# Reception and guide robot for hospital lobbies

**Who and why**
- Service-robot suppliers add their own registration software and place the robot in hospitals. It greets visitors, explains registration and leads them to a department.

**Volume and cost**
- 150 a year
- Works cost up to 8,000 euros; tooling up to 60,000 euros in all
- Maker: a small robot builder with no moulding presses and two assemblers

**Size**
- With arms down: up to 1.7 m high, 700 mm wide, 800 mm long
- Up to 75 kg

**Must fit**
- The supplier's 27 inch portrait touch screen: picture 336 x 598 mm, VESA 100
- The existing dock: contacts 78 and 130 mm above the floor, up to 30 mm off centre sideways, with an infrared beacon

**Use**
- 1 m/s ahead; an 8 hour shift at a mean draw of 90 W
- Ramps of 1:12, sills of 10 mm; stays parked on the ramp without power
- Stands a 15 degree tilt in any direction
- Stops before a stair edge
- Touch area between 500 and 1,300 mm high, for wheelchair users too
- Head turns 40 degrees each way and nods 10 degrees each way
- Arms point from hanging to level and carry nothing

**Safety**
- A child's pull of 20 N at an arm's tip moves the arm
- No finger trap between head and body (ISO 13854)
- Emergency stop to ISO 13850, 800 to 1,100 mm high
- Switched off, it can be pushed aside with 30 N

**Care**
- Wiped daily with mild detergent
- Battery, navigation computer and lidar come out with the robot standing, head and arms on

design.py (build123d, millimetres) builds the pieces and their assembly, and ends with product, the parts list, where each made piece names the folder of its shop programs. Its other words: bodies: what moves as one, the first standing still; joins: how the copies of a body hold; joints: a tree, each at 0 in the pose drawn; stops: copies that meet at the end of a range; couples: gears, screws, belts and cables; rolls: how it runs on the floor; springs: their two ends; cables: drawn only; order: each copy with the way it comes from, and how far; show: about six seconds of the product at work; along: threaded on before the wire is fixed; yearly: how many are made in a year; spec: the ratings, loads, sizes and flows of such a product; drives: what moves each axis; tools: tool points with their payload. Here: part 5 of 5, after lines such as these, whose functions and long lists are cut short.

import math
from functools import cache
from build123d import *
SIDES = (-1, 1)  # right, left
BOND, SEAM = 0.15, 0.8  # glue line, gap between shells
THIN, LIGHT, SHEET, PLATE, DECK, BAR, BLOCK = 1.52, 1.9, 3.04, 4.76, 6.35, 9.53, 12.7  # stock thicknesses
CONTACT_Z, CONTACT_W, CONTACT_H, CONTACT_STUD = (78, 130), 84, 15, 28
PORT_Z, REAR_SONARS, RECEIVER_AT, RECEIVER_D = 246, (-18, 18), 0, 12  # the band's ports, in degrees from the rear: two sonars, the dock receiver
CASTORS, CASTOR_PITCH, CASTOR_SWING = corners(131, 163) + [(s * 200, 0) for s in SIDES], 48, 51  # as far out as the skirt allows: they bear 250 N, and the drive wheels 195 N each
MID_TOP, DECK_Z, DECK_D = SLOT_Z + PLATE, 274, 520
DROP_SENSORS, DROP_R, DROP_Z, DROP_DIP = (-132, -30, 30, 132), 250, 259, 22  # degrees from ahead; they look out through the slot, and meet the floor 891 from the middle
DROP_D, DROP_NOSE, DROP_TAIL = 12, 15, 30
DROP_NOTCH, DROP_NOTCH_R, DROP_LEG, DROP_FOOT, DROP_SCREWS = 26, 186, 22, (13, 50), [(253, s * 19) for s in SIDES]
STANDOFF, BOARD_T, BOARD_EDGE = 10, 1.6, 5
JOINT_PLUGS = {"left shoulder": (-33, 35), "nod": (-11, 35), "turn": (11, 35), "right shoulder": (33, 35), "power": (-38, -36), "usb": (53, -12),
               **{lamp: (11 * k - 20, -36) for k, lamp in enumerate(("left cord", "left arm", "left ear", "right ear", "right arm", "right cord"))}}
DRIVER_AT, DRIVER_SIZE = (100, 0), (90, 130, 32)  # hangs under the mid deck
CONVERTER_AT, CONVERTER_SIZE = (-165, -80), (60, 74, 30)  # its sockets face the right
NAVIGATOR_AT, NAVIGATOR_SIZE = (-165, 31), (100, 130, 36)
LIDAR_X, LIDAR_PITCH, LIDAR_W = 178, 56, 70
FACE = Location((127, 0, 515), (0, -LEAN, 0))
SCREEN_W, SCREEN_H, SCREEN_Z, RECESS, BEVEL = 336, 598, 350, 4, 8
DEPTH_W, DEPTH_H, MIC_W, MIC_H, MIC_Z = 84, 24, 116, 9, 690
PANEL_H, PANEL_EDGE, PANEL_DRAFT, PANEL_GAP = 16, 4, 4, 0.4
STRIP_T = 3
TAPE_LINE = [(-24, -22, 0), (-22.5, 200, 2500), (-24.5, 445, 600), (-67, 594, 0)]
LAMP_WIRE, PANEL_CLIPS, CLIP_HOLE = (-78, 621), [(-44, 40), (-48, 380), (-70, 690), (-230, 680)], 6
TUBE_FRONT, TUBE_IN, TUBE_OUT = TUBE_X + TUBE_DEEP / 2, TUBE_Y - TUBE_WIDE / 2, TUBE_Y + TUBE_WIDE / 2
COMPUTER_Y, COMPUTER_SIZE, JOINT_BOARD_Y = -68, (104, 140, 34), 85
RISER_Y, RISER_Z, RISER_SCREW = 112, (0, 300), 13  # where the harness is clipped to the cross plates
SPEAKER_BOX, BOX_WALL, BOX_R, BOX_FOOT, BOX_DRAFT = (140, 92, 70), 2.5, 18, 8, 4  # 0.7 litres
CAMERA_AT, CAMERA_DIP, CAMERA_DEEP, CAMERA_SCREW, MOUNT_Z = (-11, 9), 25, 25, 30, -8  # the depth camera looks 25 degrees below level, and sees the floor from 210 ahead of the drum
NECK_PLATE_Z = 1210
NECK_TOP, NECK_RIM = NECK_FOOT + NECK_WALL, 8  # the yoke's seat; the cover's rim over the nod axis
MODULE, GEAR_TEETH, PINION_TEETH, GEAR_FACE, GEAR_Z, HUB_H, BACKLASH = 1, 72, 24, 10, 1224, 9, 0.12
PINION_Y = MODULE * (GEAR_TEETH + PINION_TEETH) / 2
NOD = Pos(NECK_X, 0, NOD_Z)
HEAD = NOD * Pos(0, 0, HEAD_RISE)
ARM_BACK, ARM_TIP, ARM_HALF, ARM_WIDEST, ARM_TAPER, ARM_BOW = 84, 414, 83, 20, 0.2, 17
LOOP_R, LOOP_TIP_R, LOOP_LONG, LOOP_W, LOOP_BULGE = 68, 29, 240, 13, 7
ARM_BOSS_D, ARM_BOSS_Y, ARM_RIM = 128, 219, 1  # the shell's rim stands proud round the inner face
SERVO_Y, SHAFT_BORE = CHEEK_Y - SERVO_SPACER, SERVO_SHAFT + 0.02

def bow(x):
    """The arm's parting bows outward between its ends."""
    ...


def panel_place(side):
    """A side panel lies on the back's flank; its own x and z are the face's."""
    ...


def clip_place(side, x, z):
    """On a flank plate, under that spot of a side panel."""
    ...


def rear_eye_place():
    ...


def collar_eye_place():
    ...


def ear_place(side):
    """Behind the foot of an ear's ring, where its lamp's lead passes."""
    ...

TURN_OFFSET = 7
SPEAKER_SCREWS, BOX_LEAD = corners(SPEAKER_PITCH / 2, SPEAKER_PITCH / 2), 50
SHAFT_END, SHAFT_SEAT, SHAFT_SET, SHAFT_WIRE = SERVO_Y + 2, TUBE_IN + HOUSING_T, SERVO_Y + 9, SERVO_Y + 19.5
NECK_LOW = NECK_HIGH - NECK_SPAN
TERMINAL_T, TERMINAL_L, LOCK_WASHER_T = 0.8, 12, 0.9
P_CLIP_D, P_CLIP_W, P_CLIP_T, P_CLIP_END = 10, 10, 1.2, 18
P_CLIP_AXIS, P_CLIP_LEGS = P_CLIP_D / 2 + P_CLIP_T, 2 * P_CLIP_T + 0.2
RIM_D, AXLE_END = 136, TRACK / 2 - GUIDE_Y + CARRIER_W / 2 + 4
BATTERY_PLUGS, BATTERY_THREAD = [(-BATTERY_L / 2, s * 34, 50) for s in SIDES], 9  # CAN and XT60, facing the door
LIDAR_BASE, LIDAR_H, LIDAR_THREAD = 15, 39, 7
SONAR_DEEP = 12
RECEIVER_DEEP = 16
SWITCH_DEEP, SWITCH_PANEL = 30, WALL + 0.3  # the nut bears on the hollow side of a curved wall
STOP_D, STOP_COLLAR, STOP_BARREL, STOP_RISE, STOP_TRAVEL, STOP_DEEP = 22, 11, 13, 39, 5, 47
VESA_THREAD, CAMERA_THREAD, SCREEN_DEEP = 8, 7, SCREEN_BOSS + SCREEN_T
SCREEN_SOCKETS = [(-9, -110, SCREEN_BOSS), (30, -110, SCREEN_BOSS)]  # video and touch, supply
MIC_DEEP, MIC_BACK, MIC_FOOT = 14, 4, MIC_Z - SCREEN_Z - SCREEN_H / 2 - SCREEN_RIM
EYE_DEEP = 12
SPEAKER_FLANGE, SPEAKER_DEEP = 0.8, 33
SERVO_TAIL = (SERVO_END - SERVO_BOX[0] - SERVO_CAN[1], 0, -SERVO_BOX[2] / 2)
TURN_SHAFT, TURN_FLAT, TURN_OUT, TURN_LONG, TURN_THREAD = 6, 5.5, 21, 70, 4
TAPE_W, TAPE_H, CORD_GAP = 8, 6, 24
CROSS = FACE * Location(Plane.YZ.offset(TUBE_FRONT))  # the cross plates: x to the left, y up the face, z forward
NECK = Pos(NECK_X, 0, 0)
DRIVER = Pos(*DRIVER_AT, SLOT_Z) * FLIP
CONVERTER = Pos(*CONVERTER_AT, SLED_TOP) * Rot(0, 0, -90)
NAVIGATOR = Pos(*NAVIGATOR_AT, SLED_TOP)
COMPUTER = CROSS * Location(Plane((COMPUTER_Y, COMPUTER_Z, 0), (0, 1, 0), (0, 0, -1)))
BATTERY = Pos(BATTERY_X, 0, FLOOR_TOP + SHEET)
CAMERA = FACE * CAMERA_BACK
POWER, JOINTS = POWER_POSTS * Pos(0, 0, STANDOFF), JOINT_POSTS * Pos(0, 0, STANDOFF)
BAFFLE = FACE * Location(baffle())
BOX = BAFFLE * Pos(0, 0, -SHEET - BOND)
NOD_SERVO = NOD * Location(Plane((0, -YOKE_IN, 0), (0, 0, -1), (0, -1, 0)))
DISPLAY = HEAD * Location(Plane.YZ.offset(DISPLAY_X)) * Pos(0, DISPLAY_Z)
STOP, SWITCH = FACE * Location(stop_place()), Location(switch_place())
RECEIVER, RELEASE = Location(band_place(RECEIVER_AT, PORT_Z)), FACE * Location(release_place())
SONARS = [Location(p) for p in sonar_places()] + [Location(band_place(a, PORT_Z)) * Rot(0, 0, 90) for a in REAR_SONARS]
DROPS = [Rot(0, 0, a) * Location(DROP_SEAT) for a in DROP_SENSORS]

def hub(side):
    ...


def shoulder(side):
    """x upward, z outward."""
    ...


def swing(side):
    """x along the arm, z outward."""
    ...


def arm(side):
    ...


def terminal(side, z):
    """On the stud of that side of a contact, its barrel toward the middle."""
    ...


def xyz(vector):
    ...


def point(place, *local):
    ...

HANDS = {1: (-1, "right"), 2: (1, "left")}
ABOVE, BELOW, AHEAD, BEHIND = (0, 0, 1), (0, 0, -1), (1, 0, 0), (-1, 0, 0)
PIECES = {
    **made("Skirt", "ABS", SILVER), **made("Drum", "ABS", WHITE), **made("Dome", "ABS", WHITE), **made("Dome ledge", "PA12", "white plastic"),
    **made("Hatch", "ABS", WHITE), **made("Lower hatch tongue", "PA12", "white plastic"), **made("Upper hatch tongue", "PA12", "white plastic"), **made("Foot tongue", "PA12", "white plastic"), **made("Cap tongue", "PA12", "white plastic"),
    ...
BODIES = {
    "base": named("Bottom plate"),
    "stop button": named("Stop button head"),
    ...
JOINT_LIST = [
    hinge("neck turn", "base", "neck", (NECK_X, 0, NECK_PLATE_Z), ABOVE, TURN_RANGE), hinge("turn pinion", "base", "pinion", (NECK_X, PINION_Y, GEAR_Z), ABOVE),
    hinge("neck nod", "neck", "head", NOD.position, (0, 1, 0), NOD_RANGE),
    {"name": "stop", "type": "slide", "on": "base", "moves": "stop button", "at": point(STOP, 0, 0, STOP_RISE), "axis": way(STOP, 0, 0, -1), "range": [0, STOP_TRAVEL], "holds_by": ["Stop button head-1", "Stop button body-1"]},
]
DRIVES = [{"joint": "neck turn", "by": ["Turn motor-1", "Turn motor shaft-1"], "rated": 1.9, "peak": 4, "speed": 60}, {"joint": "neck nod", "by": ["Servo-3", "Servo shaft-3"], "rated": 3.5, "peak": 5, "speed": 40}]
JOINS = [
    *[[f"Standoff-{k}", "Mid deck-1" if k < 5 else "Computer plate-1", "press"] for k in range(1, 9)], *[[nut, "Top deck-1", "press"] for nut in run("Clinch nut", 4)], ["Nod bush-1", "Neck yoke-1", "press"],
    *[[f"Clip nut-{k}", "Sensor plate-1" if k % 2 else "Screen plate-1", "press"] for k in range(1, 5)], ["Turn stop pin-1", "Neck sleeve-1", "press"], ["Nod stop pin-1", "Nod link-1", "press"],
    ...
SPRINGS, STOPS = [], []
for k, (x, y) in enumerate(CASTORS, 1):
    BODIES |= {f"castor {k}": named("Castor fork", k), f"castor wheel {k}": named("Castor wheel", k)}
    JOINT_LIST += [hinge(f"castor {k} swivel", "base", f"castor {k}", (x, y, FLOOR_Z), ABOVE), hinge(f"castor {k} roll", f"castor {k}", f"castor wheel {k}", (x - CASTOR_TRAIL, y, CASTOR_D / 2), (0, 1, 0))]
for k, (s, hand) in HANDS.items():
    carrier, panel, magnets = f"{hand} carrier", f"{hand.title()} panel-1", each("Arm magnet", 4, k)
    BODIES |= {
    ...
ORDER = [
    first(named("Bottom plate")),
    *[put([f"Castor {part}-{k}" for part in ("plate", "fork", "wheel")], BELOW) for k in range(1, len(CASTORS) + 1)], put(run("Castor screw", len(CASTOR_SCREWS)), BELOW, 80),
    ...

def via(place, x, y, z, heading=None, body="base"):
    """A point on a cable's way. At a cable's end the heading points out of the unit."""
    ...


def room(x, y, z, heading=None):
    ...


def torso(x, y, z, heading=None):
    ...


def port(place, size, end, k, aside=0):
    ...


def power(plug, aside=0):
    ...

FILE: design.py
def joints(plug):
    return via(JOINTS, *JOINT_PLUGS[plug], BOARD_T, ABOVE)


def decks(x, y):
    """Up through the harness holes of both decks."""
    return [room(x, y, MID_TOP + 2, ABOVE), room(x, y, DECK_Z + 2, ABOVE)]


def clipped(side, outer):
    """Up through the two P-clips of a side, where two leads lie together."""
    return [torso(TUBE_FRONT - P_CLIP_AXIS, side * (RISER_Y + outer * P_CLIP_D / 4), z, ABOVE) for z in RISER_Z]


def sleeve(x, y):
    """Up through the neck."""
    return [via(NECK, x, y, NECK_LOW - 12, ABOVE), via(NECK, x, y, NECK_TOP, ABOVE, "neck")]


def lead(d, colour, *stations):
    spots = [Vector(*s[1]) for s in stations]
    ways = [Vector(*s[2]) if s[2] else (spots[k + 1] - spots[k]).normalized() + (spots[k] - spots[k - 1]).normalized() for k, s in enumerate(stations)]
    ways[-1] *= -1
    return {"d": d, "finish": f"{colour} rubber", "through": [[s[0], s[1], xyz(w.normalized())] for s, w in zip(stations, ways)]}


def pair(d, *stations):
    """A red and a black wire side by side."""
    through, aside, wires = lead(d, "red", *stations)["through"], Vector(1, 2, 3), {"red": [], "black": []}
    for body, spot, heading in through:
        aside = (aside - Vector(*heading) * aside.dot(Vector(*heading))).normalized()
        for s, wire in zip(SIDES, wires.values()):
            wire.append([body, xyz(Vector(*spot) + aside * (s * d / 2)), heading])
    return [{"d": d, "finish": f"{colour} rubber", "through": wire} for colour, wire in wires.items()]


driver = lambda end, k: port(DRIVER, DRIVER_SIZE, end, k)
converter = lambda end, k: port(CONVERTER, CONVERTER_SIZE, end, k)
navigator = lambda k, end=1, aside=0: port(NAVIGATOR, NAVIGATOR_SIZE, end, k, aside)
computer = lambda end, k, aside=0: port(COMPUTER, COMPUTER_SIZE, end, k, aside)
sonar_plug = lambda k, up: via(SONARS[k], 0, 8 * up, -SONAR_DEEP - 5, BELOW)
drop_plug = lambda k, aside: via(DROPS[k], 0, 2.5 * aside, DROP_TAIL, ABOVE)
drop_notch = lambda k, aside: via(Rot(0, 0, DROP_SENSORS[k]), DROP_NOTCH_R + 7, 2.5 * aside, DECK_Z - 6, BELOW)
screen_plug = lambda k: via(CROSS * Pos(0, SCREEN_Z, SHEET), *SCREEN_SOCKETS[k], BELOW)

# Rails
#   25.2 V, 30 A   battery, main fuse F1, main relay K1. The power switch closes K1, and a relay output of the navigation computer holds it until both computers have shut down.
#                  The dock's contacts charge the pack at 5 A through a fuse and a diode that keeps them dead.
#   25.2 V, 25 A   motor rail, behind stop relay K2: the wheel driver, and through a 10 A fuse the joint board. One contact of the stop button takes the driver's enable, the other
#                  drops K2, both at once. K2 holds itself from this rail, so releasing the button starts nothing: once the screen is touched, the navigation computer's second relay output
#                  charges the rail through 10 ohm until K2 pulls in.
#   12 V, 10 A     converter, fused at 10 A ahead of K2, so that it stays on at a stop: both computers and the screen.
#   5 V            navigation computer: lidar on USB; on RS-485 the front sonars in one chain, and drop sensors, rear sonars and dock receiver in another.
#                  USB of the interface computer: cameras, microphones, face display.
#   9 V            the joint board's own converter: its controller, which gives the angle sensors 5 V; at a stop USB keeps both alive, and a diode keeps USB off the converter and the motor rail.
# Loads
#   hub motors     12 A peak each, with brake, Hall sensors and encoder: wheel driver, one lead each through the axle; CAN to the navigation computer. The driver keeps to 1 m/s2.
#   brakes         0.25 A each, one lead each from the power board, where the driver's brake output lifts them through a diode. Without current their springs give 94 N at the floor: that stops
#                  it at 1.45 m/s2, and holds it on a 1:12 ramp, which pulls 53 N.
#   brake release  while held, the button on the back feeds the brakes from the pack, ahead of K1 and K2, and takes the driver's enable: stopped or switched off, the robot then rolls at a push of about 20 N.
#                  It shuts down with a tenth of its charge left, which lifts the brakes for eight hours; on a dead pack, 24 V at the charging contacts does.
#   servos         with angle sensor: a bridge each on the joint board, held to 1.9 A, one lead each. Their worms hold without a brake; a hand slips their clutches.
#   turn motor     with encoder: the fourth bridge, held to 0.53 A, which is 4 N m at the neck. Without power a hand can turn the head, so it finds its zero on the stop posts.
#   lights         two cords, two arm lamps, two ear lamps: one switch behind a 1 A fuse on the joint board, one lead each; an arm's lead has a plug under its inlay.
#   loudspeaker    the interface computer's amplifier.
# The navigation computer reads the pack's charge and heat on CAN, and on its 24 V inputs the power switch, the stop button, the motor rail (which shows a welded K2) and the dock.
# Speeds: 1 m/s only ahead, and 0.5 before and on descents. With 0.1 s of delay it stops from 1 m/s in 445, and the front drop sensors see an edge 590 before the first castor reaches it, or 245 beside a wheel.
#   Astern, and onto the dock's beacon, 0.1 m/s, with the driver held to 60 N at the floor; the rear sonars and drop sensors stop it in 15.
# A full pack gives 29.4 V: motors and lamps are pulsed down to a mean of 24.
CABLES = [
    lead(7, "red", via(BATTERY, *BATTERY_PLUGS[1], BEHIND), room(-136, 34, 156, ABOVE), power("battery")),
    lead(3, "grey", via(BATTERY, *BATTERY_PLUGS[0], BEHIND), room(-128, -34, 150, ABOVE), room(-104, -28, 170), room(-40, -10, 172), room(-17, -6, 196), *decks(-16, -6), room(-44, 16, 330), room(-206, 56, 334), room(-232, 58, 314, BELOW),
         navigator(1, -1)),
    lead(7, "red", power("wheels"), room(-86, -36, 192, AHEAD), room(-10, -34, 194), driver(-1, 1)),
    lead(3, "yellow", power("enable"), room(-104, -50, 186, AHEAD), room(-10, -25, 184), room(22, -8, 206), driver(-1, 0)),
    *pair(2.2, power("release"), room(-96, -48, 202, AHEAD), room(-50, 0, 208), room(-30, 1, 212), *decks(-9, 1), room(2, 22, 350), torso(-118, 84, -90, ABOVE), torso(-118, 84, 110), torso(-146, 62, 230),
          torso(-150, 40, 310), torso(-136, 18, 372), via(RELEASE, 0, 0, -SWITCH_DEEP - 7, BELOW)),  # hangs free, long enough for standing the back aside
    lead(4, "grey", driver(-1, -1), room(20, 24, 204), room(-24, 0, 184), room(-46, -7, 200), *decks(-48, -8), room(-66, 4, 298), navigator(0)),
    *[lead(6, "black", driver(-1, -2 * s), room(18, s * 66, 206), room(-8, s * 88, 166), room(0, s * 100, 116, BELOW), via(hub(s), 1, 0, -AXLE_END, BELOW, f"{hand} carrier")) for s, hand in HANDS.values()],
    *[lead(2, "red", power(f"{hand} brake"), room(-146, s * 12 - 46, 178), room(-40, s * 76, 172), room(-s * 4, s * 100, 116, BELOW), via(hub(s), -3, 0, -AXLE_END, BELOW, f"{hand} carrier")) for s, hand in HANDS.values()],
    *[lead(2.5, colour, via(terminal(s, z), TERMINAL_L, 0, 2, AHEAD), room(-278, s * 3, z + 8), room(-240, -30 + 2 * s, 112), room(-190, -10 + 2 * s, 104), room(-184, 30 + 2 * s, 140), power("charge", 2.5 * s))
      for s, z, colour in zip(SIDES, CONTACT_Z, ("black", "red"))],  # slack for laying the door aside
    lead(5, "red", power("converter"), room(-172, 12, 192, AHEAD), room(-70, -12, 182), room(-42, -17, 204), *decks(-40, -17), room(-36, -44, 314), room(-62, -110, 308), room(-124, -138, 302, BEHIND), converter(1, 1)),
    lead(4, "red", converter(1, 2), room(-120, -128, 297, AHEAD), room(-92, -100, 295), room(-88, -24, 292), navigator(-1)),
    lead(5, "grey", power("signals"), room(-80, -6, 198, AHEAD), room(-44, -16, 198, AHEAD), *decks(-22, -17), room(-52, -12, 334), room(-204, 29, 338), room(-235, 31, 317, BELOW), navigator(0, -1)),
    *pair(1.6, power("switch"), room(-94, 16, 202), room(-56, 18, 202), *decks(-42, 18), room(-62, 60, 350), room(-130, 96, 354), room(-176, 30, 352), room(-120, -50, 356),
          room(-84, -20, 384), via(SWITCH, 0, 0, -SWITCH_DEEP - 7, BELOW)),  # slack for laying the hatch aside
    lead(4, "grey", via(Pos(LIDAR_X, 0, DECK_Z), -LIDAR_W / 2, 0, -LIDAR_BASE / 2, BEHIND), room(130, 0, 280, ABOVE), room(115, 2, 294, BEHIND), room(20, 56, 294), navigator(1)),
    lead(3, "grey", sonar_plug(0, 1), room(205, -75, 170), sonar_plug(1, 1)),
    lead(3, "grey", sonar_plug(1, -1), room(205, 75, 154), sonar_plug(2, -1)),
    lead(3, "grey", sonar_plug(2, 1), room(150, 128, 208), room(20, 92, 204), room(-36, 50, 190), room(-52, 18, 192), *decks(-48, 8), room(-60, 26, 303), room(-86, 74, 300), navigator(2, aside=-2)),
    lead(3, "grey", navigator(2, aside=2), room(-96, 104, 296, (0, 1, 0)), drop_plug(3, -1)),
    *[lead(3, "grey", drop_plug(k, s), drop_notch(k, s), room(-154, s * 132, 248), room(-192, s * 84, PORT_Z), sonar_plug(n, s)) for s, k, n in ((1, 3, 3), (-1, 0, 4))],
    *[lead(3, "grey", sonar_plug(n, -s), room(-200, s * 52, 254), room(-196, s * 22, 258), via(RECEIVER, -6 * s, 0, -RECEIVER_DEEP, BELOW)) for s, n in ((1, 3), (-1, 4))],
    lead(3, "grey", drop_plug(0, 1), room(-110, -130, 288), room(-30, -84, 288), room(20, -76, 293), room(130, -76, 293), drop_plug(1, -1)),
    lead(3, "grey", drop_plug(1, 1), room(172, -82, 288, (0, 1, 0)), room(204, -68, 288), room(228, 0, 286), room(204, 68, 288), room(172, 82, 288, (0, 1, 0)), drop_plug(2, -1)),

    lead(5, "red", converter(1, 0), room(-134, -144, 310, AHEAD), room(-24, -138, 314), room(20, -120, 344), torso(-90, -114, -110), *clipped(-1, 1), computer(-1, -2)),
    lead(4, "red", converter(1, -1), room(-142, -150, 319, AHEAD), room(-30, -140, 324), room(16, -96, 340), torso(-90, -82, -110), torso(-90, -82, 110), torso(-80, -40, 170), torso(-76, 24, 208), screen_plug(1)),
    lead(5, "blue", navigator(-2), room(-72, -44, 302), room(-20, -70, 308), torso(-104, -102, -110), *clipped(-1, -1), torso(-60, -100, 385), computer(-1, -1)),
    lead(5, "red", power("joints"), room(-172, -16, 192, AHEAD), room(-52, 4, 178), room(-20, 8, 202), *decks(-18, 8), room(-4, 40, 322), torso(-90, 116, -110), *clipped(1, 1), torso(-82, 121, 410), joints("power")),

    lead(5, "yellow", power("stop"), room(-88, 4, 194, AHEAD), room(-46, 18, 192, AHEAD), *decks(-24, 19), room(-14, 48, 312), torso(-106, 102, -110), *clipped(1, -1), torso(-90, 104, 350), torso(-130, 84, 300),
         torso(-130, 60, 210), torso(-130, 0, 166), torso(-136, -60, 220), torso(-160, -66, 440), via(STOP, 5, -19, 8 - STOP_DEEP, (0, -1, 0))),  # a hanging loop of 700, for standing the back aside
    lead(6, "black", computer(-1, 2), torso(-72, -9, 290), screen_plug(0)),
    lead(4, "black", computer(-1, 0), torso(-66, -76, 120), torso(-64, -84, 54), torso(-46, -84, 33, AHEAD), torso(-28, -70, 22), via(CAMERA, -DEPTH_W / 2 - 3, 0, CAMERA_DEEP / 2, BEHIND)),
    lead(3, "black", computer(-1, 1), torso(-92, -24, 230), *[via(BOX, 0, y, -BOX_LEAD, (0, -1, 0)) for y in (SPEAKER_BOX[1] / 2 + 6, 22)], via(BAFFLE, 0, 0, -SPEAKER_DEEP, BELOW)),
    lead(3, "black", computer(1, -2), torso(-62, -90, 630), torso(-58, -20, 686), via(CROSS, 0, MIC_Z, SHEET + SCREEN_DEEP - MIC_BACK - MIC_DEEP, BELOW)),
    lead(2, "black", computer(1, -1), torso(-72, -70, 640), room(-46, -22, 1215), room(-43, -7, 1238), via(Location(collar_eye_place()), 0, 0, -EYE_DEEP, BELOW)),
    lead(3, "black", computer(1, 0), torso(-95, -68, 596), torso(-200, -58, 640), torso(-256, -20, 722), via(FACE * Location(rear_eye_place()), 0, 0, -EYE_DEEP, BELOW)),
    lead(4, "black", computer(1, 2), torso(-82, 0, 558), torso(-100, 6, 530), torso(-84, 10, 480), via(JOINTS, *JOINT_PLUGS["usb"], BOARD_T + 6, AHEAD)),
    lead(4, "black", computer(1, 1), torso(-100, -24, 600), *sleeve(4, 4), via(NOD, 8, 15, -14, None, "neck"), via(HEAD, 36, 14, -6, None, "head"), via(DISPLAY, 0, -39, 0, BELOW, "head")),

    *[lead(4, "grey", joints(f"{hand} shoulder"), torso(-110, 118 if s > 0 else 20, 512), torso(-165, s * 106, 535), via(shoulder(s) * Pos(0, 0, SERVO_Y), *SERVO_TAIL, BEHIND)) for s, hand in HANDS.values()],
    lead(4, "grey", joints("turn"), torso(-110, 70, 540), via(NECK, 0, PINION_Y + TURN_OFFSET, NECK_PLATE_Z - TURN_LONG, BELOW)),
    lead(4, "grey", joints("nod"), torso(-130, 60, 524), torso(-180, 14, 590), *sleeve(-4, 4), *[via(NOD, *p, None, "neck") for p in ((-8, 15, -14), (-8, 17, 40), (-8, 16, 92), (-8, 16, 132), (-2, -12, 132))], via(NOD_SERVO, *SERVO_TAIL, BEHIND, "neck")),
    *[wire for s, hand in HANDS.values() for wire in pair(1.2, joints(f"{hand} ear"), torso(-120, 60 + 10 * s, 470), torso(-170 - 10 * s, 0, 580), *sleeve(-4 * s, -3), via(NOD, -26 * s, 0, -24, None, "neck"), via(NOD, -45 * s, 8 * s, 6, None, "neck"),
           via(HEAD, -44 * s, 52 * s, 4, None, "head"), via(HEAD * Location(ear_place(s)), 0, 0, -14, ABOVE, "head"), via(HEAD * Location(ear_place(s)), 0, 0, BOND, BELOW, "head"))],
    *[wire for s, hand in HANDS.values() for wire in pair(1, joints(f"{hand} arm"), torso(-112, 110 if s > 0 else 30, 480), torso(-126, s * 120, 600), via(shoulder(s), -22, s * 38, 142), via(swing(s), 14, 0, SHAFT_WIRE - 2, None, f"{hand} arm"),
           *[via(swing(s), *p, f"{hand} arm") for p in ((5.5, 0, SHAFT_WIRE, BEHIND), (0, 0, SHAFT_WIRE + 5.5, ABOVE), (0, 0, ARM_BOSS_Y, ABOVE))],
           via(arm(s), -24, -6, 10, None, f"{hand} arm"), via(arm(s), -58, -6, 10, None, f"{hand} arm"), via(arm(s), -LOOP_R, CORD_GAP / 2, bow(-LOOP_R) + TAPE_H / 2, (0, -1, 0), f"{hand} arm"))],
    *[wire for s, hand in HANDS.values() for wire in pair(1.2, joints(f"{hand} cord"), torso(-100, 130 if s > 0 else 20, 476), torso(-112, s * 128, 590), torso(-116, s * 158, 626, (0, s, 0)), torso(-94, s * 185, 624),
           *[via(FACE * Location(clip_place(s, *LAMP_WIRE)), 0, 0, z, ABOVE) for z in (-SHEET - 1, 1)], via(FACE * panel_place(s), TAPE_LINE[-1][0], s * (PANEL_H - STRIP_T - TAPE_H / 2), TAPE_LINE[-1][1], (-0.3, 0, 1)))],
]

product = {
    "name": "Hospital reception and guide robot",
    "yearly": 150,
    "pieces": PIECES,
    "bodies": BODIES,
    "joins": JOINS,
    "joints": JOINT_LIST,
    "drives": DRIVES,
    "tools": [{"on": f"Arm shell-{k}", "at": point(arm(s), ARM_TIP, 0, 0), "payload_kg": 0} for k, (s, hand) in HANDS.items()],  # the arms only point
    "stops": STOPS,
    "springs": SPRINGS,
    "couples": [{"follows": "turn pinion", "drive": "neck turn", "ratio": -GEAR_TEETH / PINION_TEETH, "between": ["Neck pinion-1", "Neck gear-1"]}],
    "rolls": {"along": list(AHEAD), "wheels": [["right wheel", "Tyre-1"], ["left wheel", "Tyre-2"], *[[f"castor {k} roll", f"Castor wheel-{k}"] for k in range(1, len(CASTORS) + 1)]]},
    "cables": CABLES,
    "order": ORDER,
    "show": [
        {"move": {"roll": 500}, "seconds": 1.5},
        {"move": {"neck turn": -35, "neck nod": 10, "right shoulder": 80}, "light": True, "seconds": 1.2},
        {"move": {"neck turn": 35, "neck nod": -10, "right shoulder": 0, "left shoulder": 75}, "seconds": 1.5},
        {"move": {"neck turn": 0, "neck nod": 0, "left shoulder": 0}, "seconds": 1},
        {"move": {"roll": 1000}, "seconds": 1.5},
    ],
    "spec": {"grams": 65000, "volts": 25.2, "watts": 90, "run_hours": 8},
}
